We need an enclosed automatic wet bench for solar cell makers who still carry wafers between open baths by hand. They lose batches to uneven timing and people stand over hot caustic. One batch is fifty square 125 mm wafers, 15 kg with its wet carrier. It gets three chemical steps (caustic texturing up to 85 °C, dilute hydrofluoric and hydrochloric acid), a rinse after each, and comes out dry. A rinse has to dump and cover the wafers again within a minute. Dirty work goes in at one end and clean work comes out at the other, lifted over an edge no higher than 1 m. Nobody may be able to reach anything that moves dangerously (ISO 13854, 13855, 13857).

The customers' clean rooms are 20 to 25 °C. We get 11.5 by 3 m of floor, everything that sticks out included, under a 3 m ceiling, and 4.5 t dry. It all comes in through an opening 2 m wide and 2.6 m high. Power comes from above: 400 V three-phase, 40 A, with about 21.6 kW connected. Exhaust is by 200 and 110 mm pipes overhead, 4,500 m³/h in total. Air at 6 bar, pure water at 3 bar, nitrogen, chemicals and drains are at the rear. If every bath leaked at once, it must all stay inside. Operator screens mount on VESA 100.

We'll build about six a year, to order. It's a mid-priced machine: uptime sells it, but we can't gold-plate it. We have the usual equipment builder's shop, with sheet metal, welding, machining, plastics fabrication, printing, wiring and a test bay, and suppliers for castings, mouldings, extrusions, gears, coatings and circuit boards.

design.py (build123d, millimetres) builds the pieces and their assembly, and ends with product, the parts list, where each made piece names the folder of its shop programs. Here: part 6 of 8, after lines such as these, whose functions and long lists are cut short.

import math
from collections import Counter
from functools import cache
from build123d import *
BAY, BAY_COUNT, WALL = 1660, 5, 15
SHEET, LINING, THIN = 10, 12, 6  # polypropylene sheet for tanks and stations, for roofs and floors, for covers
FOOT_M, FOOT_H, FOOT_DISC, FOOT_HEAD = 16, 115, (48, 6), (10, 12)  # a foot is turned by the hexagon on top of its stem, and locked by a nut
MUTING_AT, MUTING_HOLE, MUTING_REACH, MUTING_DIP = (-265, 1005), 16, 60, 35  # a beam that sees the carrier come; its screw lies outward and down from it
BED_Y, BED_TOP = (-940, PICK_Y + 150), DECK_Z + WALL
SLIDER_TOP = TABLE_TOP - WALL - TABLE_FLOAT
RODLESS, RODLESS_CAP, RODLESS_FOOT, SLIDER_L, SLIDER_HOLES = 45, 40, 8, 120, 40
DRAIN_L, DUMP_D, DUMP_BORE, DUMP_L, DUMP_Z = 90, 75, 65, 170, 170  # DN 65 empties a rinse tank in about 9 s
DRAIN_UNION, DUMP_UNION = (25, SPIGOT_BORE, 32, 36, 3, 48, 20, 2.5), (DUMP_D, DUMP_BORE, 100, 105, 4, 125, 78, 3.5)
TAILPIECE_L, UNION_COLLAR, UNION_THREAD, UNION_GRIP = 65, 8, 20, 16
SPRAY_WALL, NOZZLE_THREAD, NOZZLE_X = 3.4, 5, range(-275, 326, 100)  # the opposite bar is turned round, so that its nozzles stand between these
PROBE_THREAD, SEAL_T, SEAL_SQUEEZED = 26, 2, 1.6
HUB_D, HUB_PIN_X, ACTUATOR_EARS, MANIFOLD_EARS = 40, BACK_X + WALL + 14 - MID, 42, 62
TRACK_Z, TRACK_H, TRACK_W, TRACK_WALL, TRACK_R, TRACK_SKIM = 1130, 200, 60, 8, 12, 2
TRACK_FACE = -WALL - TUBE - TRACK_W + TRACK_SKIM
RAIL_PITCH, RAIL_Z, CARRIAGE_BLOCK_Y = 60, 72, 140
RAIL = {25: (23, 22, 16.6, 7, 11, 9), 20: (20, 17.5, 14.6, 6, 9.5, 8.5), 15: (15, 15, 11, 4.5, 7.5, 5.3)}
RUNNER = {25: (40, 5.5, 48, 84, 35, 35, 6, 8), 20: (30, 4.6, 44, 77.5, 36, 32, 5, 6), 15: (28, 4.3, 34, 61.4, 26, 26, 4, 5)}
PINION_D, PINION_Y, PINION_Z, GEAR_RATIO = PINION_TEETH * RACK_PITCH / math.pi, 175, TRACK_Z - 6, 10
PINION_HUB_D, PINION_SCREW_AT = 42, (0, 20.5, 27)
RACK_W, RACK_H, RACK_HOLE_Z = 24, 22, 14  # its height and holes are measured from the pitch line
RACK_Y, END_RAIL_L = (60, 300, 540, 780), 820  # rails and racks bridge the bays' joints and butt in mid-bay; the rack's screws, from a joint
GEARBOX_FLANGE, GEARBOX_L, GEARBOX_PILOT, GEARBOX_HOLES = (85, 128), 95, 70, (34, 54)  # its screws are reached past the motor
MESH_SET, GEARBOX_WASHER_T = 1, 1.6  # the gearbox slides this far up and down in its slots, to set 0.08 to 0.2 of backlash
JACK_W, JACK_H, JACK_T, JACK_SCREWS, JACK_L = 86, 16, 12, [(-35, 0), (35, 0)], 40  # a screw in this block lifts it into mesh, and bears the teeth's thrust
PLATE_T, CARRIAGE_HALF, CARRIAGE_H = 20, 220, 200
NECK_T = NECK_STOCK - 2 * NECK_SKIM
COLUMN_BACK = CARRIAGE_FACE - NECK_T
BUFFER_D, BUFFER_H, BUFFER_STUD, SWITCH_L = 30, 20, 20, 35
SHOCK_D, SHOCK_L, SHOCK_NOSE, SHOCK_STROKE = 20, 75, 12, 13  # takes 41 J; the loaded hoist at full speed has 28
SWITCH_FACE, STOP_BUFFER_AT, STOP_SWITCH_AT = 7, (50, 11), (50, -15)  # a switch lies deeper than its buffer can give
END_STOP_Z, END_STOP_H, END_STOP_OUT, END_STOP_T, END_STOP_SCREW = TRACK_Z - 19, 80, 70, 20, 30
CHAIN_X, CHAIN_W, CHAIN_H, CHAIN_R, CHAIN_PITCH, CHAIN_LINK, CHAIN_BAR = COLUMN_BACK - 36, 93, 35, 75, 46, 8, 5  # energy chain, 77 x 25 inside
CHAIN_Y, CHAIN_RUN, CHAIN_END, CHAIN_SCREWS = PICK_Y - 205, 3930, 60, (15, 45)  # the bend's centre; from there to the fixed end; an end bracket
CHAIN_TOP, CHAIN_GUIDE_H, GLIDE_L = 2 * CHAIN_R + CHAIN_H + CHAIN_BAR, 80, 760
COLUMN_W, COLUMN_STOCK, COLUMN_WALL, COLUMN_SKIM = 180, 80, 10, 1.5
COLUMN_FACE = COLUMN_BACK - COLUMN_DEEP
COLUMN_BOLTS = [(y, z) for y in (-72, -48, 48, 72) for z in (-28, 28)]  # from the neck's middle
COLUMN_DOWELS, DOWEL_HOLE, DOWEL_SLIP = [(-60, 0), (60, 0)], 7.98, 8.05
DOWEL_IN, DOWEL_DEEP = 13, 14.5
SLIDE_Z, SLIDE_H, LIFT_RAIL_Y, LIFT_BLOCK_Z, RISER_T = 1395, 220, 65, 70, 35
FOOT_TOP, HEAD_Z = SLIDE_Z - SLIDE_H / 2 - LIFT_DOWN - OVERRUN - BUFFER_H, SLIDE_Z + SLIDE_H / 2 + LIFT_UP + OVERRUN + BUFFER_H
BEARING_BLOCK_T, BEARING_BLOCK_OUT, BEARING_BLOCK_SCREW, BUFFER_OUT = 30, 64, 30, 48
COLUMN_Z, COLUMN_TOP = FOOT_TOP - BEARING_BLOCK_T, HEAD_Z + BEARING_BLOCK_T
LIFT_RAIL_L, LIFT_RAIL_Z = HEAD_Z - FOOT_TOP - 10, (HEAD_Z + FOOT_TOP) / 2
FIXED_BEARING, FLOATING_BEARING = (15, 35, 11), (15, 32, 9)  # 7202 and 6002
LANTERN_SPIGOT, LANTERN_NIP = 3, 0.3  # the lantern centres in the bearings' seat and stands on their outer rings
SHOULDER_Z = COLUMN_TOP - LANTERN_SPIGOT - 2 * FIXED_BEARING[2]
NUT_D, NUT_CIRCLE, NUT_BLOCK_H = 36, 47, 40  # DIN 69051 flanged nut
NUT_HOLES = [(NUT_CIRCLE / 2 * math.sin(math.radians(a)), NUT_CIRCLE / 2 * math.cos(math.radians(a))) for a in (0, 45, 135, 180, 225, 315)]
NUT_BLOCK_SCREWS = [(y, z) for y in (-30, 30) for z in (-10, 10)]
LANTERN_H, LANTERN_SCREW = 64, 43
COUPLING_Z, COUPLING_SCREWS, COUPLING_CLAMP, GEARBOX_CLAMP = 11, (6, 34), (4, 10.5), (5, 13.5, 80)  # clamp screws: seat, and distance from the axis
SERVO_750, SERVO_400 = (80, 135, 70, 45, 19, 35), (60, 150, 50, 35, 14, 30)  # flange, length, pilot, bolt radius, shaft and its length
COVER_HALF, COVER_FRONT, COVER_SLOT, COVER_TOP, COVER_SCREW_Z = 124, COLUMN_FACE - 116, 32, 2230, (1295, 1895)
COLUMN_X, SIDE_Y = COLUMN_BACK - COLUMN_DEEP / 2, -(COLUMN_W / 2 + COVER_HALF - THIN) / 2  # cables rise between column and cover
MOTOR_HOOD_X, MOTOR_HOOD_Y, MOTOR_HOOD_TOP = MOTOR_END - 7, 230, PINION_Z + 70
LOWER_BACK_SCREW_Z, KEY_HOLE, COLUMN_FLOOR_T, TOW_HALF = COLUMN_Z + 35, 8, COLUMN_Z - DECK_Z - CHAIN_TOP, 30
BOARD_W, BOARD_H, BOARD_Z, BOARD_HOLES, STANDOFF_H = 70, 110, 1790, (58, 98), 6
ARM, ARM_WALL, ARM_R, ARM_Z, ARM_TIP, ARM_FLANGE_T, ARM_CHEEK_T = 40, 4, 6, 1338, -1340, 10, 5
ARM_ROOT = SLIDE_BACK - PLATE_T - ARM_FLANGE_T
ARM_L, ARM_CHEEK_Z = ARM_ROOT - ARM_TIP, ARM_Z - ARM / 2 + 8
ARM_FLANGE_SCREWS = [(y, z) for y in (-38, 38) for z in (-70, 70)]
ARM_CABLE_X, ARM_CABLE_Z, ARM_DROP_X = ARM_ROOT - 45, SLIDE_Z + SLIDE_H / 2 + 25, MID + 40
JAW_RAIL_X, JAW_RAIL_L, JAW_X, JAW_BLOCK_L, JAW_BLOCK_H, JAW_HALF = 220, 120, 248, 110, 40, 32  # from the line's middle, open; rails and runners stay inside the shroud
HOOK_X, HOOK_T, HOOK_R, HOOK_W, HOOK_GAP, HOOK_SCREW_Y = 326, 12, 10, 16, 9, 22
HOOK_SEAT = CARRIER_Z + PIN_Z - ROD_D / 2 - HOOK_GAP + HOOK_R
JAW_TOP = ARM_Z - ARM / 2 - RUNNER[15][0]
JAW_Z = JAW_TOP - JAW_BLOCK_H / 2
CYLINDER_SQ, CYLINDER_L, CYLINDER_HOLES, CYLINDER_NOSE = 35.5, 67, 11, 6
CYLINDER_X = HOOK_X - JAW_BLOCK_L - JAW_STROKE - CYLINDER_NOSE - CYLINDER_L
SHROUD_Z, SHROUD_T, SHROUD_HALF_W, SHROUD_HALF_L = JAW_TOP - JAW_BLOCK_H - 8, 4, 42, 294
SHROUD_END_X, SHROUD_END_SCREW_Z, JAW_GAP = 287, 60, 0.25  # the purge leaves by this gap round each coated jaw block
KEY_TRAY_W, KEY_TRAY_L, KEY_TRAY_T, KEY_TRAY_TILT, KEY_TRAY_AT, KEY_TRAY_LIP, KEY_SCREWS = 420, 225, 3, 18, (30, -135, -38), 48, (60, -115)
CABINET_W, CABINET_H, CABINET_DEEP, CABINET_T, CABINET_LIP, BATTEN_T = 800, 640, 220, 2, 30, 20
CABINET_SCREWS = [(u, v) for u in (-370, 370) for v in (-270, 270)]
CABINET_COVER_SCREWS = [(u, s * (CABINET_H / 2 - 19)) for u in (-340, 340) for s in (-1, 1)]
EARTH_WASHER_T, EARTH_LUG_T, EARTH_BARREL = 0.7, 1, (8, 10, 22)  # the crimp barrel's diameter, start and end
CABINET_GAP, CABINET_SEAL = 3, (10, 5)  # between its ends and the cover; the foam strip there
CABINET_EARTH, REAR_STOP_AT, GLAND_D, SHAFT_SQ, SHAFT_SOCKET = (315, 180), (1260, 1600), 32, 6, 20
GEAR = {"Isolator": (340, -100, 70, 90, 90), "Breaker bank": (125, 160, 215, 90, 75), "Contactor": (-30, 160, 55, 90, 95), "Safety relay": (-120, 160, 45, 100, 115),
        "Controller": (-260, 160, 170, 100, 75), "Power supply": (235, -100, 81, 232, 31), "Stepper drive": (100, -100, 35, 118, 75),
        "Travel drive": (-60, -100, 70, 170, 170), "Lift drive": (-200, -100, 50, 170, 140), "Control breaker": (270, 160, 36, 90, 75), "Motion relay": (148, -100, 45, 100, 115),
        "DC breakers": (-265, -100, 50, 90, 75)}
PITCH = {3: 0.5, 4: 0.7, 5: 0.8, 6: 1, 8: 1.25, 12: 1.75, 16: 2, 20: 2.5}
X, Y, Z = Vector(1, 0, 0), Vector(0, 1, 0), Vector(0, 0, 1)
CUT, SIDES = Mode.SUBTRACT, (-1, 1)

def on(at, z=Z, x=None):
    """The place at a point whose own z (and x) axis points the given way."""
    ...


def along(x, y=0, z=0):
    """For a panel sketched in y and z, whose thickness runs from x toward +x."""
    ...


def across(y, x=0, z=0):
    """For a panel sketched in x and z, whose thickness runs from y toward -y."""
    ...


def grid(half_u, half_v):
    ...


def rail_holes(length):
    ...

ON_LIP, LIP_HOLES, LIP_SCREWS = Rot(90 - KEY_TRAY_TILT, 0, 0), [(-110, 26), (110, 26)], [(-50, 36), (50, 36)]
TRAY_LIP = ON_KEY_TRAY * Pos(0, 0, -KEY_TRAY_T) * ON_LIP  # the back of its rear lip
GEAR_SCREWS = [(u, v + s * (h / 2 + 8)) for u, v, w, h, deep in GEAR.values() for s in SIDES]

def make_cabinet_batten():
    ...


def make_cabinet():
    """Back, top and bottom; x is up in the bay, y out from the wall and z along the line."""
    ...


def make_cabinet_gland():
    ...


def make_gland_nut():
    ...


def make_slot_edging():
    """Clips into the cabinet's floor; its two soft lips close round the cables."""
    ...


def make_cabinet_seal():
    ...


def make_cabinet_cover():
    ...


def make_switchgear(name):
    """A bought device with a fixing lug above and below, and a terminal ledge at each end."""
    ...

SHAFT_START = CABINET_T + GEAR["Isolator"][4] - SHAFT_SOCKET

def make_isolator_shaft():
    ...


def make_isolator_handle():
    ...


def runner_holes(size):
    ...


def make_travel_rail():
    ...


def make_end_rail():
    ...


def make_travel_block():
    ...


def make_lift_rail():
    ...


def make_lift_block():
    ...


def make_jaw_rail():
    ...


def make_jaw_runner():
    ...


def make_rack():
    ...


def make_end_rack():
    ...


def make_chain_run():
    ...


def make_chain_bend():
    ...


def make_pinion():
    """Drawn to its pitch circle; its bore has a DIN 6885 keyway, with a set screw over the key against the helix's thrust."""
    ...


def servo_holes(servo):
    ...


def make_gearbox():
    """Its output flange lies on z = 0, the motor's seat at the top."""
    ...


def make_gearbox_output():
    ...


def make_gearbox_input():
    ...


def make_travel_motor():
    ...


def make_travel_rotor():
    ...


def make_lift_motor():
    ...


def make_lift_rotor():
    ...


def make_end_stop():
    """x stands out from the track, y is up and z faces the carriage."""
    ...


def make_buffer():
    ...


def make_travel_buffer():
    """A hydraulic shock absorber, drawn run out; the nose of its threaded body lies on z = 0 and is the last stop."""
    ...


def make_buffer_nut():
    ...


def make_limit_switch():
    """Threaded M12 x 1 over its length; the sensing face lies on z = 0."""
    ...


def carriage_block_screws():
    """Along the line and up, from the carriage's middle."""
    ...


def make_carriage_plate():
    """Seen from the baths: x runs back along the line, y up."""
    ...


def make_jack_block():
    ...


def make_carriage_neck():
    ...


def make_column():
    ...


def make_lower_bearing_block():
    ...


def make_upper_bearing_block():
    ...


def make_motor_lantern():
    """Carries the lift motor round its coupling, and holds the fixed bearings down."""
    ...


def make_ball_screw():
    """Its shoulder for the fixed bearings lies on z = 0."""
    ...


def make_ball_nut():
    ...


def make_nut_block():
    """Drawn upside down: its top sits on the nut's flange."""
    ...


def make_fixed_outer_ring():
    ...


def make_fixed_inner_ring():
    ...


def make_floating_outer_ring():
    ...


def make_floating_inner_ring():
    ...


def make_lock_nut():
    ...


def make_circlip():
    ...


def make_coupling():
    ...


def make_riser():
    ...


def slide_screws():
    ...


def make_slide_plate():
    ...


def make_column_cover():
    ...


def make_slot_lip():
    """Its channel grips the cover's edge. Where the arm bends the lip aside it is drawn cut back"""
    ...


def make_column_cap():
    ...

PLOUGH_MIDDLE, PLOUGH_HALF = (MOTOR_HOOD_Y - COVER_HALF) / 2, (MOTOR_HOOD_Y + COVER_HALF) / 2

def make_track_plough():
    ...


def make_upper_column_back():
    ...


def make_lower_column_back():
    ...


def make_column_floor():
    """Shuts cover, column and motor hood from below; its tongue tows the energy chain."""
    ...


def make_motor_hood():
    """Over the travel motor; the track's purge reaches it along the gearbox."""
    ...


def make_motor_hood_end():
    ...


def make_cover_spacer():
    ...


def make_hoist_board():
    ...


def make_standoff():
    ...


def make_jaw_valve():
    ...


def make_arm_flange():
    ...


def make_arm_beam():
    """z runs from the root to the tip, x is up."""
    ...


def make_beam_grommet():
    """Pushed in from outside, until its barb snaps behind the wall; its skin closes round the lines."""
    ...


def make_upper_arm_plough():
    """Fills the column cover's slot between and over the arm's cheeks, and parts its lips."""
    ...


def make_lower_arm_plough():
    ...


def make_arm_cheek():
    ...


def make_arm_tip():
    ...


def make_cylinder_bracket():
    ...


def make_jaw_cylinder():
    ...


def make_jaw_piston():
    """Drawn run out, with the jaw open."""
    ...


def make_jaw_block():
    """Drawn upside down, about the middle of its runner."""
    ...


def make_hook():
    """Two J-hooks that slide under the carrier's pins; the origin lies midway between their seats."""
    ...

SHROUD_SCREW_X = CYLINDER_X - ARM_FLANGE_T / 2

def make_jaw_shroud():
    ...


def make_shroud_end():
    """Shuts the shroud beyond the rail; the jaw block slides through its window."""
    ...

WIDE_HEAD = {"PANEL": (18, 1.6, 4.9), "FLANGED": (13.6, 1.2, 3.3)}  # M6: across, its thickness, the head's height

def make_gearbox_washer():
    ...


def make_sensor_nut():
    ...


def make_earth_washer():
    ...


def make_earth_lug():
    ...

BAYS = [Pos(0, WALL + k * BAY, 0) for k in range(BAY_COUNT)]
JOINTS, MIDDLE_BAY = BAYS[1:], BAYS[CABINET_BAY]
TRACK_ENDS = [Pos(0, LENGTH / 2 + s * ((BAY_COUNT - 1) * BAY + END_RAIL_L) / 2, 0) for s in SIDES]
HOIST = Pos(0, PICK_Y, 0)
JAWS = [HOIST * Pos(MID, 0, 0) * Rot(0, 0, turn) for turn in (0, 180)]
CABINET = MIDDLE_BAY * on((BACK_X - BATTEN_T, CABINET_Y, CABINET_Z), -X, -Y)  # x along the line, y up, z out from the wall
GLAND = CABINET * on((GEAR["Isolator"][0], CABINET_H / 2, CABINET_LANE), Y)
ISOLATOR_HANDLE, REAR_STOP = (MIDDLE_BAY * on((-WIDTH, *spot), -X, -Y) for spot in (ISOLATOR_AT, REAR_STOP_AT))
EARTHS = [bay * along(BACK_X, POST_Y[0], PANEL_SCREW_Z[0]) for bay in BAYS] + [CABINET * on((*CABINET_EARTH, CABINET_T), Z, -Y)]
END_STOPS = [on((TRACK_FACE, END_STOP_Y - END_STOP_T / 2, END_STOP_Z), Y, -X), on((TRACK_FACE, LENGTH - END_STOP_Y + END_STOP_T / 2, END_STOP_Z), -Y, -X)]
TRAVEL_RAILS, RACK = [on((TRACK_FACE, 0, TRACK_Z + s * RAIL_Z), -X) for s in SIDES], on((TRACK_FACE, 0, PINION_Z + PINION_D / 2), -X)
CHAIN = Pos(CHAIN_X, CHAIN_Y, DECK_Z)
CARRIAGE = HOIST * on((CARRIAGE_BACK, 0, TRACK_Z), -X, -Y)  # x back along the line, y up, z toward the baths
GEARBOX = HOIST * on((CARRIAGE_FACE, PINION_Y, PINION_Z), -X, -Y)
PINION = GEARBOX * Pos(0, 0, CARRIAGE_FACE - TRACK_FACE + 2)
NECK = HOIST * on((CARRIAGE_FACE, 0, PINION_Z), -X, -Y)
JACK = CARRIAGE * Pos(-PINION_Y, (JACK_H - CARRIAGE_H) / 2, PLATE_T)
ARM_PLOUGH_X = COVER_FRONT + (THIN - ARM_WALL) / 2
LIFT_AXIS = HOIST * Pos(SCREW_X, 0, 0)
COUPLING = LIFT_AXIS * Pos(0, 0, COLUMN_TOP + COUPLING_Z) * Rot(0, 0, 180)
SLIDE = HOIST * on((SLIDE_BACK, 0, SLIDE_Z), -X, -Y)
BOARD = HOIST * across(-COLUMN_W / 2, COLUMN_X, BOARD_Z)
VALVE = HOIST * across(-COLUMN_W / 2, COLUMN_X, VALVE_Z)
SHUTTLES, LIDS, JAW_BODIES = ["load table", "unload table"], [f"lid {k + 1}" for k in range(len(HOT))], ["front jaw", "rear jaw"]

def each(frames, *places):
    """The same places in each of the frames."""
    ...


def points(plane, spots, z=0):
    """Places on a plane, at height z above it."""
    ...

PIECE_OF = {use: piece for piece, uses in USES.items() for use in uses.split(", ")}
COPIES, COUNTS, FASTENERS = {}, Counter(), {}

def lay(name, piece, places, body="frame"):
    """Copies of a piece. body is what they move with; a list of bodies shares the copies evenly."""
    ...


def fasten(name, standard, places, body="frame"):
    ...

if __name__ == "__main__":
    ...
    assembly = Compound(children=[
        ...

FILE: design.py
        *lay("Cabinet batten", make_cabinet_batten(), points(CABINET, [(u, 0) for u, _ in CABINET_SCREWS[::2]], -BATTEN_T)),  # Cabinet batten
        *lay("Cabinet", make_cabinet(), [CABINET * along(-CABINET_W / 2)]),  # Cabinet
        *fasten("Cabinet screw", "ISO4762 M6x20", points(CABINET, CABINET_SCREWS, CABINET_T)),  # Cap screw
        *fasten("Cabinet nut", "CLINCH M4", [CABINET * on((u, v, z), -Z) for spots, z in ((GEAR_SCREWS, 0), (CABINET_COVER_SCREWS, CABINET_DEEP - CABINET_T)) for u, v in spots]),  # Cabinet nut
        *fasten("Earth nut", "CLINCH M6", [CABINET * on((*CABINET_EARTH, 0), -Z)]),  # Earth nut
        *lay("Cabinet gland", make_cabinet_gland(), [GLAND]),  # Cabinet gland
        *lay("Gland nut", make_gland_nut(), [GLAND * Pos(0, 0, -CABINET_T - 4)]),  # Gland nut
        *lay("Slot edging", make_slot_edging(), [CABINET * across(CABINET_T - CABINET_H / 2)]),  # Slot edging
        *lay("Earth washer", make_earth_washer(), EARTHS),  # Earth washer

        *lay("Earth lug", make_earth_lug(), each(EARTHS, Pos(0, 0, EARTH_WASHER_T))),  # Earth lug
        *fasten("Earth screw", "ISO4762 M6x10", each(EARTHS, Pos(0, 0, EARTH_WASHER_T + EARTH_LUG_T))),  # Earth screw
        *lay("Cabinet cover", make_cabinet_cover(), [CABINET * across(CABINET_H / 2)]),  # Cabinet cover
        *lay("Cabinet seal", make_cabinet_seal(), [CABINET * on((s * (CABINET_W / 2 + CABINET_GAP), 0, 0), -s * X, -s * Y) for s in SIDES]),  # Cabinet seal
        *fasten("Cabinet cover screw", "ISO7380 M4x8", points(CABINET, CABINET_COVER_SCREWS, CABINET_DEEP + CABINET_T)),  # Cabinet cover screw
        *lay("Isolator", make_switchgear("Isolator"), points(CABINET, [GEAR["Isolator"][:2]], CABINET_T)),  # Isolator
        *lay("Isolator shaft", make_isolator_shaft(), points(CABINET, [GEAR["Isolator"][:2]], SHAFT_START)),  # Isolator shaft
        *lay("Isolator handle", make_isolator_handle(), [ISOLATOR_HANDLE]),  # Isolator handle
        *lay("Breaker bank", make_switchgear("Breaker bank"), points(CABINET, [GEAR["Breaker bank"][:2]], CABINET_T)),  # Breaker bank
        *lay("Contactor", make_switchgear("Contactor"), points(CABINET, [GEAR["Contactor"][:2]], CABINET_T)),  # Contactor
        *lay("Safety relay", make_switchgear("Safety relay"), points(CABINET, [GEAR["Safety relay"][:2]], CABINET_T)),  # Safety relay
        *lay("Controller", make_switchgear("Controller"), points(CABINET, [GEAR["Controller"][:2]], CABINET_T)),  # Controller
        *lay("Power supply", make_switchgear("Power supply"), points(CABINET, [GEAR["Power supply"][:2]], CABINET_T)),  # Power supply
        *lay("Stepper drive", make_switchgear("Stepper drive"), points(CABINET, [GEAR["Stepper drive"][:2]], CABINET_T)),  # Stepper drive
        *lay("Travel drive", make_switchgear("Travel drive"), points(CABINET, [GEAR["Travel drive"][:2]], CABINET_T)),  # Travel drive
        *lay("Lift drive", make_switchgear("Lift drive"), points(CABINET, [GEAR["Lift drive"][:2]], CABINET_T)),  # Lift drive
        *lay("Control breaker", make_switchgear("Control breaker"), points(CABINET, [GEAR["Control breaker"][:2]], CABINET_T)),  # Control breaker
        *lay("Motion relay", make_switchgear("Motion relay"), points(CABINET, [GEAR["Motion relay"][:2]], CABINET_T)),  # Motion relay
        *lay("DC breakers", make_switchgear("DC breakers"), points(CABINET, [GEAR["DC breakers"][:2]], CABINET_T)),  # DC breakers
        *fasten("Switchgear screw", "ISO4762 M4x8", points(CABINET, GEAR_SCREWS, CABINET_T + 3)),  # Switchgear screw

        *lay("Travel rail", make_travel_rail(), each(JOINTS, *TRAVEL_RAILS)),  # Travel rail
        *lay("End rail", make_end_rail(), each(TRACK_ENDS, *TRAVEL_RAILS)),  # End rail
        *fasten("Travel rail screw", "ISO4762 M6x20", each(BAYS, *[on((TRACK_FACE - RAIL[25][1] + RAIL[25][5], y % BAY, TRACK_Z + s * RAIL_Z), -X) for s in SIDES for y in rail_holes(BAY)])),  # Cap screw
        *lay("Rack", make_rack(), each(JOINTS, RACK)),  # Rack
        *lay("End rack", make_end_rack(), each(TRACK_ENDS, RACK)),  # End rack
        *fasten("Rack screw", "ISO4762 M6x25", each(BAYS, *[on((TRACK_FACE - RACK_W + 7, s * y % BAY, PINION_Z + PINION_D / 2 + RACK_HOLE_Z), -X) for s in SIDES for y in RACK_Y])),  # Long cap screw
        *lay("End stop", make_end_stop(), END_STOPS),  # End stop
        *fasten("End stop screw", "ISO4762 M8x80", each(END_STOPS, *[along(END_STOP_OUT, s * END_STOP_SCREW, END_STOP_T / 2) for s in SIDES])),  # End stop screw
        *lay("Travel buffer", make_travel_buffer(), each(END_STOPS, Pos(*STOP_BUFFER_AT, END_STOP_T + SHOCK_NOSE))),  # Travel buffer
        *lay("Buffer nut", make_buffer_nut(), each(END_STOPS, on((*STOP_BUFFER_AT, 0), -Z))),  # Buffer nut
        *lay("Travel limit switch", make_limit_switch(), each(END_STOPS, Pos(*STOP_SWITCH_AT, END_STOP_T + SWITCH_FACE))),  # Limit switch
        *fasten("Travel switch nut", "ISO4035 M12x1", each(END_STOPS, Pos(*STOP_SWITCH_AT, END_STOP_T))),  # Switch nut
        *lay("Chain run", make_chain_run(), [CHAIN]),  # Chain run
        *fasten("Chain anchor screw", "ISO7380 M5x20", points(CHAIN, [(0, CHAIN_RUN - y) for y in CHAIN_SCREWS], CHAIN_BAR)),  # Chain anchor screw
        *lay("Chain bend", make_chain_bend(), [CHAIN], "carriage"),  # Chain bend
        *fasten("Chain tow screw", "PANEL M6x30", points(CHAIN, [(0, y) for y in CHAIN_SCREWS], CHAIN_TOP + COLUMN_FLOOR_T), "carriage"),  # Chain tow screw
        *lay("Travel block", make_travel_block(), points(HOIST * on((TRACK_FACE, 0, TRACK_Z), -X), grid(CARRIAGE_BLOCK_Y, RAIL_Z)), "carriage"),  # Travel block
        *lay("Carriage plate", make_carriage_plate(), [CARRIAGE], "carriage"),  # Carriage plate
        *fasten("Travel block screw", "ISO4762 M6x20", points(CARRIAGE, carriage_block_screws(), PLATE_T - 7), "carriage"),  # Cap screw
        *lay("Gearbox", make_gearbox(), [GEARBOX], "carriage"),  # Gearbox
        *lay("Gearbox washer", make_gearbox_washer(), points(GEARBOX, grid(*GEARBOX_HOLES), 10), "carriage"),  # Gearbox washer
        *fasten("Gearbox screw", "ISO4762 M6x25", points(GEARBOX, grid(*GEARBOX_HOLES), 10 + GEARBOX_WASHER_T), "carriage"),  # Long cap screw
        *lay("Jack block", make_jack_block(), [JACK], "carriage"),  # Jack block
        *fasten("Jack block screw", "ISO4762 M5x25", points(JACK, JACK_SCREWS, JACK_T), "carriage"),  # Jack block screw
        *fasten("Jack screw", f"ISO4762 M6x{JACK_L}", [GEARBOX * on((0, -GEARBOX_FLANGE[1] / 2 - JACK_L, JACK_T / 2), -Y)], "carriage"),  # Jack screw
        *fasten("Jack nut", "ISO4032 M6", [JACK * on((0, -JACK_H / 2, JACK_T / 2), -Y)], "carriage"),  # Jack nut
        *lay("Gearbox output", make_gearbox_output(), [GEARBOX], "pinion"),  # Gearbox output
        *lay("Pinion", make_pinion(), [PINION], "pinion"),  # Pinion
        *fasten("Pinion screw", "ISO4026 M5x8", [PINION * on(PINION_SCREW_AT, Y)], "pinion"),  # Pinion screw
        *lay("Gearbox input", make_gearbox_input(), [GEARBOX], "travel rotor"),  # Gearbox input
        *fasten("Gearbox clamp screw", "ISO4762 M4x14", [GEARBOX * on(GEARBOX_CLAMP, X)], "travel rotor"),  # Gearbox clamp screw
        *lay("Travel motor", make_travel_motor(), [GEARBOX * Pos(0, 0, GEARBOX_L) * Rot(0, 0, -90)], "carriage"),  # Travel motor
        *lay("Travel rotor", make_travel_rotor(), [GEARBOX * Pos(0, 0, GEARBOX_L)], "travel rotor"),  # Travel rotor
        *fasten("Travel motor screw", "ISO4762 M5x20", points(GEARBOX, servo_holes(SERVO_750), GEARBOX_L + 8), "carriage"),  # Motor screw
        *lay("Column", make_column(), [HOIST * Pos(COLUMN_X, 0, COLUMN_Z)], "carriage"),  # Column
        *lay("Carriage neck", make_carriage_neck(), [NECK], "carriage"),  # Carriage neck
        *fasten("Neck dowel", "ISO2338 8x20", points(NECK, COLUMN_DOWELS, -DOWEL_IN), "carriage"),  # Column dowel
        *fasten("Column dowel", "ISO2338 8x20", points(NECK, COLUMN_DOWELS, NECK_T - DOWEL_IN), "carriage"),  # Column dowel
        *fasten("Column screw", "ISO4762 M8x120", points(NECK * Rot(0, 180, 0), COLUMN_BOLTS, PLATE_T), "carriage"),  # Column screw
        *lay("Lift rail", make_lift_rail(), [HOIST * on((COLUMN_FACE, s * LIFT_RAIL_Y, LIFT_RAIL_Z), -X, Z) for s in SIDES], "carriage"),  # Lift rail
        *fasten("Lift rail screw", "ISO4762 M5x16", [HOIST * on((COLUMN_FACE - RAIL[20][1] + RAIL[20][5], s * LIFT_RAIL_Y, LIFT_RAIL_Z + z), -X) for s in SIDES for z in rail_holes(LIFT_RAIL_L)], "carriage"),  # Lift rail screw
        *lay("Lower bearing block", make_lower_bearing_block(), [LIFT_AXIS * Pos(0, 0, COLUMN_Z)], "carriage"),  # Lower bearing block
        *lay("Upper bearing block", make_upper_bearing_block(), [LIFT_AXIS * Pos(0, 0, HEAD_Z)], "carriage"),  # Upper bearing block
        *fasten("Bearing block screw", "ISO4762 M8x75", [HOIST * on((COLUMN_FACE - BEARING_BLOCK_OUT, s * BEARING_BLOCK_SCREW, z + BEARING_BLOCK_T / 2), -X) for s in SIDES for z in (COLUMN_Z, HEAD_Z)], "carriage"),  # Bearing block screw
        *lay("Lift buffer", make_buffer(), [HOIST * on((COLUMN_FACE - BUFFER_OUT, LIFT_RAIL_Y, z), way) for z, way in ((FOOT_TOP, Z), (HEAD_Z, -Z))], "carriage"),  # Lift buffer
        *lay("Lift limit switch", make_limit_switch(), [HOIST * on((COLUMN_FACE - BUFFER_OUT, -LIFT_RAIL_Y, z), way) * Pos(0, 0, SWITCH_FACE) for z, way in ((FOOT_TOP, Z), (HEAD_Z, -Z))], "carriage"),  # Limit switch
        *fasten("Lift switch nut", "ISO4035 M12x1", [HOIST * on((COLUMN_FACE - BUFFER_OUT, -LIFT_RAIL_Y, z), way) for z, way in ((FOOT_TOP, Z), (HEAD_Z, -Z))], "carriage"),  # Switch nut
        *lay("Fixed outer ring", make_fixed_outer_ring(), [LIFT_AXIS * Pos(0, 0, SHOULDER_Z + k * FIXED_BEARING[2]) for k in range(2)], "carriage"),  # Fixed outer ring
        *lay("Fixed inner ring", make_fixed_inner_ring(), [LIFT_AXIS * Pos(0, 0, SHOULDER_Z + k * FIXED_BEARING[2]) for k in range(2)], "lift screw"),  # Fixed inner ring
        *lay("Floating outer ring", make_floating_outer_ring(), [LIFT_AXIS * Pos(0, 0, FOOT_TOP - FLOATING_BEARING[2])], "carriage"),  # Floating outer ring
        *lay("Floating inner ring", make_floating_inner_ring(), [LIFT_AXIS * Pos(0, 0, FOOT_TOP - FLOATING_BEARING[2])], "lift screw"),  # Floating inner ring
        *lay("Circlip", make_circlip(), [LIFT_AXIS * Pos(0, 0, FOOT_TOP - FLOATING_BEARING[2] - 1)], "lift screw"),  # Circlip
        *lay("Ball screw", make_ball_screw(), [LIFT_AXIS * Pos(0, 0, SHOULDER_Z)], "lift screw"),  # Ball screw
        *lay("Lock nut", make_lock_nut(), [LIFT_AXIS * Pos(0, 0, COLUMN_TOP - LANTERN_SPIGOT)], "lift screw"),  # Lock nut
        *lay("Coupling", make_coupling(), [COUPLING], "lift screw"),  # Coupling
        *fasten("Coupling screw", "ISO4762 M3x10", [COUPLING * on((*COUPLING_CLAMP, z), X) for z in COUPLING_SCREWS], "lift screw"),  # Coupling screw
        *lay("Motor lantern", make_motor_lantern(), [LIFT_AXIS * Pos(0, 0, COLUMN_TOP)], "carriage"),  # Motor lantern
        *fasten("Lantern screw", "ISO4762 M6x80", points(LIFT_AXIS, [(0, s * LANTERN_SCREW) for s in SIDES], COLUMN_TOP + LANTERN_H), "carriage"),  # Lantern screw
        *lay("Lift motor", make_lift_motor(), [LIFT_AXIS * Pos(0, 0, COLUMN_TOP + LANTERN_H)], "carriage"),  # Lift motor
        *lay("Lift rotor", make_lift_rotor(), [LIFT_AXIS * Pos(0, 0, COLUMN_TOP + LANTERN_H)], "lift screw"),  # Lift rotor
        *fasten("Lift motor screw", "ISO4762 M5x20", points(LIFT_AXIS, servo_holes(SERVO_400), COLUMN_TOP + LANTERN_H + 8), "carriage"),  # Motor screw
        *lay("Column cover", make_column_cover(), [HOIST * Pos(COLUMN_X, 0, COLUMN_Z), HOIST * on((COLUMN_X, 0, COVER_TOP), -Z)], "carriage"),  # Column cover
        *lay("Column cap", make_column_cap(), [HOIST * Pos(COLUMN_X, 0, COVER_TOP)], "carriage"),  # Column cap
        *lay("Upper column back", make_upper_column_back(), [HOIST * along(COLUMN_BACK, 0, PINION_Z)], "carriage"),  # Upper column back
        *lay("Lower column back", make_lower_column_back(), [HOIST * along(COLUMN_BACK, 0, PINION_Z)], "carriage"),  # Lower column back
        *fasten("Column back screw", "PANEL M6x16", [HOIST * along(COLUMN_BACK + THIN, 0, z) for z in (LOWER_BACK_SCREW_Z, *COVER_SCREW_Z)], "carriage"),  # Column back screw
        *lay("Track plough", make_track_plough(), [HOIST * along(COLUMN_BACK + THIN, PLOUGH_MIDDLE, PINION_Z) * Rot(0, 0, turn) for turn in (0, 180)], "carriage"),  # Track plough
        *lay("Column floor", make_column_floor(), [HOIST * Pos(0, 0, COLUMN_Z - COLUMN_FLOOR_T)], "carriage"),  # Column floor
        *fasten("Column floor screw", "PANEL M6x35", [LIFT_AXIS * on((0, s * LANTERN_SCREW, COLUMN_Z - COLUMN_FLOOR_T), -Z) for s in SIDES], "carriage"),  # Column floor screw
        *lay("Motor hood", make_motor_hood(), [HOIST * along(MOTOR_HOOD_X)], "carriage"),  # Motor hood
        *lay("Motor hood end", make_motor_hood_end(), [HOIST * along(MOTOR_HOOD_X - THIN)], "carriage"),  # Motor hood end
        *lay("Slot lip", make_slot_lip(), [HOIST * Pos(COVER_FRONT + THIN / 2, 0, COLUMN_Z) * Rot(0, 0, turn) for turn in (0, 180)], "carriage"),  # Slot lip
        *lay("Cover spacer", make_cover_spacer(), [HOIST * on((COLUMN_X, s * COLUMN_W / 2, z), s * Y) for s in SIDES for z in COVER_SCREW_Z], "carriage"),  # Cover spacer
        *fasten("Column cover screw", "PANEL M6x45", [HOIST * on((COLUMN_X, s * COVER_HALF, z), s * Y) for s in SIDES for z in COVER_SCREW_Z], "carriage"),  # Column cover screw
        *lay("Standoff", make_standoff(), points(BOARD, grid(BOARD_HOLES[0] / 2, BOARD_HOLES[1] / 2)), "carriage"),  # Standoff
        *lay("Hoist board", make_hoist_board(), [BOARD * Pos(0, 0, STANDOFF_H)], "carriage"),  # Hoist board
        *fasten("Board screw", "ISO4762 M3x6", points(BOARD, grid(BOARD_HOLES[0] / 2, BOARD_HOLES[1] / 2), STANDOFF_H + 1.6), "carriage"),  # Board screw
        *lay("Jaw valve", make_jaw_valve(), [VALVE], "carriage"),  # Jaw valve
        *fasten("Jaw valve screw", "ISO4762 M3x25", points(VALVE, [(0, s * 8) for s in SIDES], 18), "carriage"),  # Jaw valve screw

        *lay("Lift block", make_lift_block(), [HOIST * on((COLUMN_FACE, y, SLIDE_Z + z), -X, Z) for y, z in grid(LIFT_RAIL_Y, LIFT_BLOCK_Z)], "arm"),  # Lift block
        *lay("Riser", make_riser(), points(SLIDE, [(s * LIFT_RAIL_Y, 0) for s in SIDES], -RISER_T), "arm"),  # Riser
        *lay("Slide plate", make_slide_plate(), [SLIDE], "arm"),  # Slide plate
        *fasten("Lift block screw", "ISO4762 M5x55", points(SLIDE, slide_screws(), PLATE_T - 5.5), "arm"),  # Lift block screw
        *lay("Ball nut", make_ball_nut(), [LIFT_AXIS * Pos(0, 0, SLIDE_Z - NUT_BLOCK_H / 2)], "arm"),  # Ball nut
        *lay("Nut block", make_nut_block(), [LIFT_AXIS * on((0, 0, SLIDE_Z + NUT_BLOCK_H / 2), -Z)], "arm"),  # Nut block
        *fasten("Ball nut screw", "ISO4762 M6x20", points(LIFT_AXIS * on((0, 0, SLIDE_Z - NUT_BLOCK_H / 2), -Z), NUT_HOLES, 10), "arm"),  # Cap screw
        *fasten("Nut block screw", "ISO4762 M6x25", points(SLIDE, NUT_BLOCK_SCREWS, PLATE_T - 6.5), "arm"),  # Long cap screw
        *lay("Arm flange", make_arm_flange(), [SLIDE * Pos(0, 0, PLATE_T)], "arm"),  # Arm flange
        *fasten("Arm screw", "ISO4762 M8x25", points(SLIDE, ARM_FLANGE_SCREWS, PLATE_T + ARM_FLANGE_T), "arm"),  # Arm screw
        *lay("Arm beam", make_arm_beam(), [HOIST * on((ARM_ROOT, 0, ARM_Z), -X, Z)], "arm"),  # Arm beam
        *lay("Upper arm plough", make_upper_arm_plough(), [HOIST * along(ARM_PLOUGH_X)], "arm"),  # Upper arm plough
        *lay("Lower arm plough", make_lower_arm_plough(), [HOIST * along(ARM_PLOUGH_X)], "arm"),  # Lower arm plough
        *lay("Beam grommet", make_beam_grommet(), each([HOIST], *[on((x, 0, ARM_Z + s * ARM / 2), s * Z) for x, s in ((ARM_CABLE_X, 1), (ARM_DROP_X, -1))], on((ARM_PLOUGH_X, 0, ARM_CABLE_Z), -X, -Z)), "arm"),  # Beam grommet
        *lay("Arm cheek", make_arm_cheek(), [HOIST * across(y, ARM_ROOT, ARM_CHEEK_Z) for y in (-ARM / 2, ARM / 2 + ARM_CHEEK_T)], "arm"),  # Arm cheek
        *lay("Arm tip", make_arm_tip(), [HOIST * on((ARM_TIP, 0, ARM_Z), -X)], "arm"),  # Arm tip
        *lay("Cylinder bracket", make_cylinder_bracket(), each(JAWS, along(CYLINDER_X - ARM_FLANGE_T, 0, JAW_Z)), "arm"),  # Cylinder bracket
        *lay("Jaw rail", make_jaw_rail(), each(JAWS, on((JAW_RAIL_X, 0, ARM_Z - ARM / 2), -Z)), "arm"),  # Jaw rail
        *fasten("Jaw rail screw", "ISO4762 M4x14", each(JAWS, *[on((JAW_RAIL_X + u, 0, ARM_Z - ARM / 2 - RAIL[15][1] + RAIL[15][5]), -Z) for u in rail_holes(JAW_RAIL_L)]), "arm"),  # Jaw rail screw
        *lay("Jaw cylinder", make_jaw_cylinder(), each(JAWS, along(CYLINDER_X, 0, JAW_Z)), "arm"),  # Jaw cylinder
        *fasten("Jaw cylinder screw", "ISO4762 M5x18", each(JAWS, *points(on((CYLINDER_X - ARM_FLANGE_T, 0, JAW_Z), -X), grid(CYLINDER_HOLES, CYLINDER_HOLES))), "arm"),  # Jaw cylinder screw
        *lay("Jaw shroud", make_jaw_shroud(), [JAWS[0] * along(-SHROUD_HALF_L, 0, SHROUD_Z)], "arm"),  # Jaw shroud
        *fasten("Shroud screw", "ISO7380 M5x12", each(JAWS, on((SHROUD_SCREW_X, 0, SHROUD_Z - SHROUD_T), -Z)), "arm"),  # Shroud screw
        *lay("Shroud end", make_shroud_end(), each(JAWS, along(SHROUD_END_X - SHEET / 2, 0, SHROUD_Z)), "arm"),  # Shroud end
        *fasten("Shroud end screw", "ISO7380 M4x12", each(JAWS, *[on((SHROUD_END_X, s * SHROUD_HALF_W, SHROUD_Z + SHROUD_END_SCREW_Z), s * Y) for s in SIDES]), "arm"),  # Shroud end screw
        *lay("Carrier sensor", make_limit_switch(), [JAWS[0] * on((0, 0, SHROUD_Z - 12), -Z)], "arm"),  # Carrier sensor
        *lay("Sensor nut", make_sensor_nut(), [JAWS[0] * on((0, 0, SHROUD_Z - SHROUD_T), -Z)], "arm"),  # Sensor nut
        *lay("Jaw piston", make_jaw_piston(), each(JAWS, along(CYLINDER_X, 0, JAW_Z)), JAW_BODIES),  # Jaw piston
        *lay("Jaw runner", make_jaw_runner(), each(JAWS, on((JAW_X, 0, ARM_Z - ARM / 2), -Z)), JAW_BODIES),  # Jaw runner
        *lay("Jaw block", make_jaw_block(), each(JAWS, on((JAW_X, 0, JAW_TOP), -Z)), JAW_BODIES),  # Jaw block
        *fasten("Jaw block screw", "ISO4762 M4x30", each(JAWS, *points(on((JAW_X, 0, JAW_TOP), -Z), runner_holes(15), JAW_BLOCK_H - 14.5)), JAW_BODIES),  # Jaw block screw
        *lay("Hook", make_hook(), [JAWS[0] * along(x, 0, HOOK_SEAT) for x in (HOOK_X, -HOOK_X - HOOK_T)], JAW_BODIES),  # Hook
        *fasten("Hook screw", "ISO7380 M6x25", each(JAWS, *points(along(HOOK_X + HOOK_T, 0, JAW_Z), grid(HOOK_SCREW_Y, 9))), JAW_BODIES),  # Hook screw
    ])

    # ================================================================ what the product is made of
    WHITE, BLACK, GREY = "#f1efe4 plastic", "#141414 plastic", "#9ea3a8 plastic"

    def made(material, finish, *names):
        return {name: {"folder": name.lower().replace(" ", "_"), "material": material, "finish": finish} for name in names}

    def unit(bought, **parts):
        """The parts of one bought unit: name = (material, finish, grams, threads...)."""
        return {name.replace("_", " "): {"bought": bought, "material": material, "finish": finish, "grams": grams, **({"threads": threads} if threads else {})}
                for name, (material, finish, grams, *threads) in parts.items()}

    def thread(d, start, way, length, male=False, pitch=None):
        return {"male": male, "d": d, "pitch": pitch or PITCH[d], "from": list(start), "to": list(Vector(start) + way * length)}

    def tapped(d, starts, way, length):
        return [thread(d, start, way, length) for start in starts]

    # PEEK stands the baths, sheds no metal, and doesn't crush the plastic under a head.
    PEEK_SCREWS = ("Carrier screw", "Lifting pin screw", "Tank screw", "Shroud screw", "Shroud end screw", "Hook screw", "Fascia screw", "Well screw", "Lamp foot screw",
                   "Track pan screw", "Wall sensor screw")
    SCREW_NAMES = {"PANEL": "button head screw M{} x {} with captive washer 18", "FLANGED": "flanged button head screw M{} x {}",
                   "ISO7380": "PEEK button head screw M{} x {}", "ISO10642": "PEEK countersunk screw M{} x {}"}

    def fastener(name, standard):
        kind, size = standard.split()
        if kind not in WIDE_HEAD and name not in PEEK_SCREWS:
            return {"bought": standard, "finish": "stainless steel"}
        m, length = (int(n) for n in size[1:].split("x"))
        sunk = 0.62 * m * (kind == "ISO10642")
        material, finish, grams = ("PEEK", WHITE, 1.5) if name in PEEK_SCREWS else ("stainless steel", "stainless steel", 2.5 + length // 4)
        return {"bought": SCREW_NAMES[kind].format(m, length), "material": material, "finish": finish, "grams": grams, "threads": [thread(m, (0, 0, -sunk), -Z, length - sunk, True)]}

    def valve_thread(sizes, z, way):
        return thread(sizes[3], (0, 0, z), way, UNION_THREAD, True, sizes[4])

    def nut_thread(sizes):
        return thread(sizes[3], (0, 0, -UNION_GRIP), Z, UNION_THREAD, False, sizes[4])

    def runner_threads(size):
        top, *_, d, deep = RUNNER[size]
        return tapped(d, [(x, y, top) for x, y in runner_holes(size)], -Z, deep)

    STEEL, ALU, PLASTIC = ("bearing steel", "ground steel"), ("aluminium", "aluminium"), "PA6"
    BUFFER = ("rubber", "black rubber", 32, thread(8, (0, 0, 0), -Z, BUFFER_STUD, True))
    M12_SWITCH = ("stainless steel", "stainless steel", 25, thread(12, (0, 0, 0), -Z, SWITCH_L, True, 1))
    pieces = {
        # Polypropylene stands the line's baths: caustic texturing etch up to 85 C, and dilute hydrofluoric and hydrochloric acid.
        **made("PP", WHITE, "Tray floor", "Station tray", "Side rim", "Right rim", "Left rim", "Station rim", "Front rim", "Door wall", "First door wall", "Window wall",
               "First window wall", "Door", "Door tongue", "Pane track", "Upper pane track", "Lower end wall", "Upper end wall", "End pane frame", "Service strip", "Lower rear panel",
               "Upper rear panel", "Cabinet rear panel", "Front roof", "Rear roof", "Cable duct", "Sump floor", "Deck", "First deck", "Last deck",
               "Trough floor", "Apron", "Track cover", "Back wall", "Upper back wall", "Plenum", "Plenum end", "Lamp shade",
               "Tank body", "Tank end", "Tank flange", "Tank collar", "Nest", "Spigot", "Spray bar", "Lid", "Lid lug", "Lid bearing", "Dryer foot", "Pump skid", "Station side",
               "Station door side", "Station door", "Station tongue", "Station front", "Cleat", "Hood side", "Cheek", "Control cheek", "Lip top", "Lip front", "Shelf top", "Shelf side", "Shelf fascia",
               "Fascia block", "Shuttle bed", "Guide post", "Shuttle table", "Bush block", "Cabinet batten", "Column cover", "Column cap", "Cover spacer", "Jaw shroud", "Hook",
               "Wall cleat", "Hatch trim", "Sump kerb", "Deck kerb", "Seam cap", "Feed floor", "Lane guard", "Chain guide", "Glide bar", "Mounting pad", "Rinse body", "Rinse flange",
               "Weir spigot", "Standpipe", "Centring key", "Cheek block", "Hatch ledge", "Track hood", "Track pan", "Sparger", "Gas bar", "Dump saddle", "Inner sill", "Outer sill",
               "Upper column back", "Lower column back", "Column floor", "Track plough", "Motor hood", "Motor hood end", "Shroud end", "Tank rib"),
        "Table nest": made("PP", WHITE, "Nest")["Nest"],
        "Deck spigot": made("PP", WHITE, "Spigot")["Spigot"],
        "Sump pad": made("PP", WHITE, "Mounting pad")["Mounting pad"],
        "Front block": made("PP", WHITE, "Fascia block")["Fascia block"],
        **made("PTFE", "#dfe0cf plastic", "Carrier end"),  # they bring the empty carrier to 1.5 g/cm3, so that it sinks in every bath
        **made("PP", "#dfe0cf plastic", "Keeper rod", "Lifting pin"),
        **made("PP", GREY, "Exhaust duct", "Vent stub", "Lamp cap", "Lamp door", "Lintel", "Dump pipe"),
        **made("PP", BLACK, "Well side", "Slotted rod", "Rod collar"),
        **made("PVC", "clear", "Pane", "End pane"),
        **made("PVC", "#ece2c4 plastic", "Pane handle"),
        **made("mild steel S235", "black paint", "Post", "Corner post", "Long tube", "Short tube", "Foot plate", "Bolt sleeve", "Track beam", "Dryer plate",
               "Station leg", "Station runner", "Station stub", "Station cross tube", "Track post", "Tie tube", "Bed tube", "Base tube", "Short base tube", "Foot sleeve"),
        **made("steel DC01", "light grey paint", "Cabinet", "Cabinet cover"),
        **made("steel DC01", "#8a8f86 paint", "Keyboard tray"),
        **made("stainless steel 316", "stainless steel", "Name plate", "Dryer spacer"),
        # No bare metal stands in or over a bath: these are sheathed in grey PFA.
        **made("stainless steel 316", "#85888c paint", "Lid shaft", "Cradle head", "Cradle arm", "Arm flange", "Arm beam", "Arm cheek", "Arm tip", "Upper arm plough", "Lower arm plough",
               "Cylinder bracket", "Jaw block"),
        **made("aluminium 6061-T6", "aluminium", "End stop", "Carriage plate", "Column", "Lower bearing block", "Upper bearing block", "Motor lantern", "Riser", "Slide plate", "Nut block",
               "Carriage neck", "Jack block"),
        **made("FR4", "green plastic", "Hoist board"),
        "Leg sleeve": made("mild steel S235", "black paint", "Bolt sleeve")["Bolt sleeve"],
        **{PIECE_OF.get(name, name): fastener(name, standard) for name, standard in FASTENERS.items()},
        **unit("spacer sleeve 20 x 13 x 15, stainless", Station_spacer=("stainless steel", "stainless steel", 21)),
        **unit("spacer sleeve 9 x 6.6 x 19, stainless", Drive_sleeve=("stainless steel", "stainless steel", 4.4)),
        **unit("large stainless washer 8.4 x 24 x 2", Track_washer=("stainless steel", "stainless steel", 6)),
        **unit("spacer sleeve 9 x 6.6 x 15, stainless", Wall_sleeve=("stainless steel", "stainless steel", 3.5)),
        **unit("spacer sleeve 9 x 6.6 x 10, stainless", Side_sleeve=("stainless steel", "stainless steel", 2.3)),
        **unit("serrated lock washer DIN 6798 A 6.4", Earth_washer=("stainless steel", "stainless steel", 0.4)),
        **unit("earth lug, ring terminal M6 for 10 mm2", Earth_lug=("copper", "zinc steel", 6)),
        **unit("ribbed plug for 50 x 50 x 6 tube", Leg_cap=("HDPE", BLACK, 14)),
        **unit("rubber grommet for a 45 mm hole", Roof_grommet=("rubber", "black rubber", 10)),
        **unit("cable gland M32 x 1.5, for 15 to 21 mm", Cabinet_gland=(PLASTIC, "grey plastic", 30, thread(GLAND_D, (0, 0, 0), -Z, 8, True, 1.5))),
        **unit("gland nut M32 x 1.5", Gland_nut=("brass", "brass", 11, thread(GLAND_D, (0, 0, 0), Z, 4, False, 1.5))),
        **unit("rubber cable entry grommet with sealing lips, for a 710 x 50 slot in 2 mm sheet", Slot_edging=("rubber", "black rubber", 240)),
        **unit("EPDM foam strip 10 x 5, self-adhesive, 1060 long", Cabinet_seal=("foam", "black rubber", 9)),
        **unit("EPDM closed-cell foam strip 10 x 6, 2550 long", Tank_seal=("foam", "black rubber", 25)),

        **unit("EPDM rubber lip profile 32 wide, clips on a 6 mm edge, 1270 long", Slot_lip=("rubber", "#e4e2cf plastic", 115)),
        **unit("EPDM rubber lip profile 52 wide, slip-coated, clips on a 6 mm edge, 8300 long", Upper_track_lip=("rubber", "#e4e2cf plastic", 950), Lower_track_lip=("rubber", "#e4e2cf plastic", 950)),
        **unit("energy chain 77 x 25, R75, 92 links of 46, gliding, with end brackets and strain relief", Chain_run=(PLASTIC, BLACK, 3400),
               Chain_bend=(PLASTIC, BLACK, 250, *tapped(6, [(0, y, CHAIN_TOP) for y in CHAIN_SCREWS], -Z, 2 * CHAIN_BAR))),
        **unit("EPDM rubber glazing strip 6 x 2, 3300 long", End_pane_gasket=("rubber", "#e4e2cf plastic", 46)),
        **unit("snap-in EPDM rubber membrane grommet for a 24 mm hole", Beam_grommet=("rubber", "black rubber", 2.4)),
        **unit("rubber grommet for an 18 mm hole", Tray_grommet=("rubber", "#e4e2cf plastic", 2.1)),
        **unit("levelling foot M16 x 115, disc 48, with a hexagon on its stem's top, 1500 kg",
               Levelling_foot=("stainless steel", "blackened steel", 240, thread(FOOT_M, (0, 0, FOOT_DISC[1]), Z, FOOT_H - FOOT_DISC[1] - FOOT_HEAD[1], True))),
        **unit("washer 6.4 x 12 x 1.6, stainless", Gearbox_washer=("stainless steel", "stainless steel", 1)),
        **unit("snap-in flush slam latch 80 x 45, for an 8 mm door", Door_latch=(PLASTIC, "#d9d6c3 plastic", 60)),
        **unit("snap-in flush slam latch 80 x 45, for a 5 mm door", Station_latch=(PLASTIC, "#d9d6c3 plastic", 55)),
        **unit("RFID safety switch 24 V, two channels, range 15 mm", Window_switch=(PLASTIC, "yellow plastic", 40)),
        **unit("RFID tag 24 x 18 x 3, self-adhesive", Window_tag=("PVC", "white plastic", 2)),
        **unit("bulkhead hose union DN 15, for welding", Wall_union=("PP", GREY, 18)),
        **unit("bulkhead hose union DN 25, for welding", Overflow_union=("PP", GREY, 26)),
        **unit("bulkhead compression union for 12 mm tube, for welding", Tube_union=("PP", GREY, 22)),
        **unit("air-operated quick dump valve DN 65, closed by its spring, union threads at both ends",
               Dump_valve=("PP", GREY, 2400, valve_thread(DUMP_UNION, 0, Z), valve_thread(DUMP_UNION, DUMP_L, -Z))),
        **unit("union tailpiece 75, for welding", Dump_tailpiece=("PP", GREY, 90)),
        **unit("union nut DN 65", Dump_nut=("PP", GREY, 130, nut_thread(DUMP_UNION))),
        **unit("O-ring 78 x 3.5, EPDM rubber", Dump_ring=("rubber", "black rubber", 2.8)),
        **unit("union tailpiece 25, for welding", Drain_tailpiece=("PP", GREY, 22)),
        **unit("union nut DN 15", Drain_nut=("PP", GREY, 24, nut_thread(DRAIN_UNION))),
        **unit("O-ring 20 x 2.5, FFKM rubber", Drain_ring=("rubber", "black rubber", 0.5)),
        **unit("pipe bend 75 x 5, 90 degrees, for butt welding", Dump_elbow=("PP", GREY, 180)),
        **unit("air-operated fill valve with flow meter and dosing port, PFA, closed by its spring", Fill_valve=("PTFE", "white plastic", 600)),
        **unit("safety exhaust valve for 12 mm tube, two monitored channels 24 V, with soft start", Air_dump_valve=("aluminium", "grey paint", 1300)),
        **unit("differential pressure switch 20 to 200 Pa, 24 V, IP65", Exhaust_switch=(PLASTIC, "grey plastic", 160)),
        **unit("conductive leak sensor 24 V, IP67", Leak_sensor=("PP", GREY, 90)),
        **unit("hose tail 10, for welding", Feed_tail=("PP", WHITE, 2)),
        **unit("fan filter unit 1170 x 570, H14, 230 V 120 W, on its own gasket", Fan_unit=("aluminium", "white paint", 28000)),
        **unit("exhaust damper DN 200, for butt welding", Exhaust_damper=("PP", GREY, 700)),
        **unit("LED tube 24 V 9 W, 692 long", Lamp=("PC", "white plastic", 150)),
        **unit("valve terminal 24 V with 8 valves, regulators, throttles and remote I/O with safe inputs; separate supplies for logic, signal outputs and valves", Bay_node=("aluminium", "grey paint", 1600)),
        **unit("air-operated diaphragm valve DN 15, closed by its spring, union thread and hose tail", Drain_valve=("PP", GREY, 260, valve_thread(DRAIN_UNION, 0, Z))),
        **unit("water manifold, PFA, flow limiter 15 l/min, two air-operated valves, closed by their springs", Water_manifold=("PTFE", "white plastic", 900)),
        **unit("rinser manifold DN 25, PFA, two air-operated valves, closed by their springs: fast fill 60 l/min, spray 15 l/min", Rinse_manifold=("PTFE", "white plastic", 1400)),
        **unit("full cone spray nozzle M6, PP, 90 degrees, 1.1 l/min at 2 bar", Spray_nozzle=("PP", WHITE, 0.4, thread(6, (0, 0, 0), -Z, NOZZLE_THREAD, True))),
        **unit("level and temperature probe M12, PFA-coated, 24 V", Bath_probe=("PTFE", "white plastic", 70, thread(12, (0, 0, 0), -Z, PROBE_THREAD, True))),
        **unit("level probe M12, PFA-coated, 24 V, 4 to 20 mA, with low and high contacts", Weir_probe=("PTFE", "white plastic", 50, thread(12, (0, 0, 0), -Z, PROBE_THREAD, True))),
        **unit("flat seal 12 x 19 x 2, FFKM rubber", Probe_seal=("rubber", "black rubber", 0.7)),
        **unit("PTFE nut M12", Probe_nut=("PTFE", "white plastic", 3.5, thread(12, (0, 0, 0), Z, 8))),
        **unit("PEEK dowel pin 5 x 40", Lid_pin=("PEEK", WHITE, 1)),
        **unit("pneumatic rotary actuator, 90 degrees, 5.3 N m at 6 bar, with PFA-coated hub, end stops and reed switches", Lid_actuator=(*ALU, 950, *tapped(6, [(s * ACTUATOR_EARS, 0, 0) for s in SIDES], -Z, 14)),
               Lid_actuator_hub=("stainless steel", "stainless steel", 400)),
        **unit("sealed ball screw slide, stroke 300, lead 5, with 24 V stepper, brake, encoder, and home and limit switches", Dryer_axis=(*ALU, 4200),
               Dryer_carriage=(*ALU, 600, *tapped(6, [(50, y, z) for y, z in grid(25, 25)], -X, 14))),
        **unit("magnetic drive pump, ETFE wet end with FFKM seals, to 95 C, 400 V 180 W, 20 l/min", Pump=("aluminium", "blue paint", 6500)),
        **unit("inline heater, PFA, 400 V 3 kW, with cooling jacket, thermostat and thermal fuse", Heater=("PTFE", "white plastic", 4000)),
        **unit("nitrogen heater 230 V 600 W, 80 C, with thermostat and thermal fuse", Gas_heater=("stainless steel", "stainless steel", 2200)),
        **unit("filter housing 10 inch, PFA, 0.2 micron, with shut-off cocks", Filter=("PTFE", "white plastic", 2200)),
        **unit("diaphragm dosing pump 24 V, 6 l/h", Dosing_pump=("PP", "dark grey plastic", 1200)),
        **unit("starter box 400 V, IP66: fuses, motor protector, pump contactor and solid-state relay for the heater", Starter=("PC", "grey plastic", 1400)),
        **unit("canister 10 l", Reservoir=("HDPE", "blue plastic", 480)),
        **unit("safety light barrier 24 V, field 300 high, 14 mm resolution, with muting head", Light_barrier=(PLASTIC, "#c9a062 plastic", 420)),
        **unit("through-beam muting sensor 24 V", Muting_sensor=(PLASTIC, BLACK, 70, thread(6, (MUTING_REACH, 0, 0), -Z, 12))),
        **unit("photo sensor 24 V, 800 mm, in a sealed PP case", Wall_sensor=("PP", "#c9bfc0 plastic", 45)),
        **unit("touch panel 7 inch, 24 V", Touch_panel=("ABS", "#4a4033 plastic", 600)),
        **unit("spring clip frame for a 7 inch panel", Panel_clamp=(PLASTIC, BLACK, 55)),
        **unit("emergency stop button 22 mm, twist release, 2 NC", Stop_button=(PLASTIC, "red plastic", 50, thread(22, (0, 0, 0), -Z, 48, True, 1.5))),
        **unit("emergency stop collar 48", Stop_collar=(PLASTIC, "yellow plastic", 3)),
        **unit("push button 22 mm, lit 24 V, 1 NO", Start_button=(PLASTIC, "green plastic", 35, thread(22, (0, 0, 0), -Z, 48, True, 1.5))),
        **unit("ring nut M22 x 1.5", Button_nut=(PLASTIC, BLACK, 3, thread(22, (0, 0, 0), Z, 6, False, 1.5))),
        **unit("temperature control unit 400 V 6 kW", Chiller=("steel", "#34353a paint", 50000), Chiller_display=("ABS", BLACK, 100), Chiller_readout=("PC", "#7fb82e plastic", 5),
               Chiller_switch_plate=(PLASTIC, "#e0a818 plastic", 30), Chiller_switch=(PLASTIC, "#8e1c16 plastic", 40), Chiller_grille=("ABS", "#c9c8b4 plastic", 120),
               Chiller_mat=("steel", "#8b8468 paint", 200)),
        **unit("stainless guide rod 30 h6", Guide_rod=("stainless steel", "ground steel", 7740)),
        **unit("slit polymer clip bush 30 x 34 x 25", Bush=("acetal (POM)", "dark grey plastic", 8)),
        **unit("rodless air cylinder 25 x 1115, 295 N at 6 bar, with end cushions, reed switches and one slotted foot", Shuttle_cylinder=(*ALU, 3400),
               Shuttle_slider=(*ALU, 300, *tapped(6, [(0, s * SLIDER_HOLES, SLIDER_TOP - BED_TOP) for s in SIDES], -Z, 12))),
        "Wafers": {"bought": "fifty silicon wafers 125 x 125", "material": "glass", "finish": "#15161a paint", "grams": 900, "prop": True},
        **unit("terminal wall mount: track 500, arms, VESA 100 plate and keyboard bracket", Monitor_track=("aluminium", "#aab2b8 paint", 1900),
               Swing_arm=("aluminium", "white paint", 1500),
               Terminal_arm=("aluminium", "#d8d8cc paint", 2400, *tapped(5, [place.position for place in points(TRAY_LIP, LIP_SCREWS)], -Plane(TRAY_LIP).z_dir, 10))),
        **unit("panel PC with screen, 24 V, VESA 100", Monitor=("ABS", "#bfc0b0 plastic", 4200, *tapped(4, [(u, v, 0) for u, v in grid(50, 50)], Z, 10)), Screen=("glass", "#1b1f26 paint", 400),
               Screen_tape=("foam", "black rubber", 2)),
        **unit("sealed keyboard with trackball", Keyboard=("ABS", "#c4c4b2 plastic", 900, *tapped(5, [(s * KEY_SCREWS[0], 0, 0) for s in SIDES], Z, 10))),
        **unit("mains adapter 230 V to 24 V 90 W", Mains_adapter=("ABS", "white plastic", 500)),
        **unit("signal tower 24 V, three lamps and a sounder of 95 dB, on an elbow foot", Tower_bracket=(PLASTIC, BLACK, 110), Green_lens=("PC", "#1c7a3a plastic", 40), Amber_lens=("PC", "#ffa010 plastic", 40),
               Red_lens=("PC", "#e02818 plastic", 40), Tower_sounder=(PLASTIC, BLACK, 55), Tower_cap=(PLASTIC, BLACK, 12)),
        **unit("pull-cord emergency stop switch, 2 NC", Cord_switch=("zinc", "#c8401a paint", 380), Cord_switch_head=("zinc", "black paint", 200), Cord_switch_reset=(PLASTIC, "blue plastic", 8)),
        **unit("eye screw M6, stainless", Cord_eye=("stainless steel", "stainless steel", 14, thread(6, (0, 0, 0), -Z, 12, True))),
        **unit("cable entry with strain relief", Cable_entry=("TPE", "#c8c6b6 plastic", 12)),
        **unit("main isolator 400 V 40 A, with earth terminal", Isolator=(PLASTIC, "grey plastic", 350)),
        **unit("square shaft 6 x 6 for the isolator", Isolator_shaft=("steel", "zinc steel", 115)),
        **unit("lockable rotary handle, 22 mm mounting", Isolator_handle=(PLASTIC, "red plastic", 70, thread(22, (0, 0, 0), -Z, 26, True, 1.5))),
        **unit("branch circuit breakers 400 V, 12 poles: 3 x C16 three-pole, 3 x C10, with 30 mA residual current trip", Breaker_bank=(PLASTIC, "white plastic", 1400)),
        **unit("circuit breaker 230 V C6, two poles, with 30 mA residual current trip", Control_breaker=(PLASTIC, "white plastic", 220)),
        **unit("safety contact block 24 V 10 A, two force-guided relays in series", Motion_relay=(PLASTIC, "yellow plastic", 300)),
        **unit("contactor 400 V 40 A, coil 24 V", Contactor=(PLASTIC, "grey plastic", 550)),
        **unit("configurable safety relay 24 V, two channels, with safe field bus master", Safety_relay=(PLASTIC, "yellow plastic", 300)),
        **unit("PLC 24 V with field bus and temperature cards", Controller=(PLASTIC, "dark grey plastic", 800)),
        **unit("enclosed power supply 24 V 500 W, 21 A", Power_supply=(*ALU, 900)),
        **unit("electronic circuit breakers 24 V DC, five channels: 2, 2, 3, 8 and 8 A", DC_breakers=(PLASTIC, "grey plastic", 250)),
        **unit("closed-loop stepper drive 24 V 4 A, with brake output", Stepper_drive=("aluminium", "black paint", 280)),
        **unit("servo drive 230 V 750 W, 13 A peak, with built-in braking resistor 40 W and safe torque off", Travel_drive=("aluminium", "dark grey paint", 1500)),
        **unit("servo drive 230 V 400 W, 8.5 A peak, with built-in braking resistor 40 W, brake output and safe torque off", Lift_drive=("aluminium", "dark grey paint", 1000)),
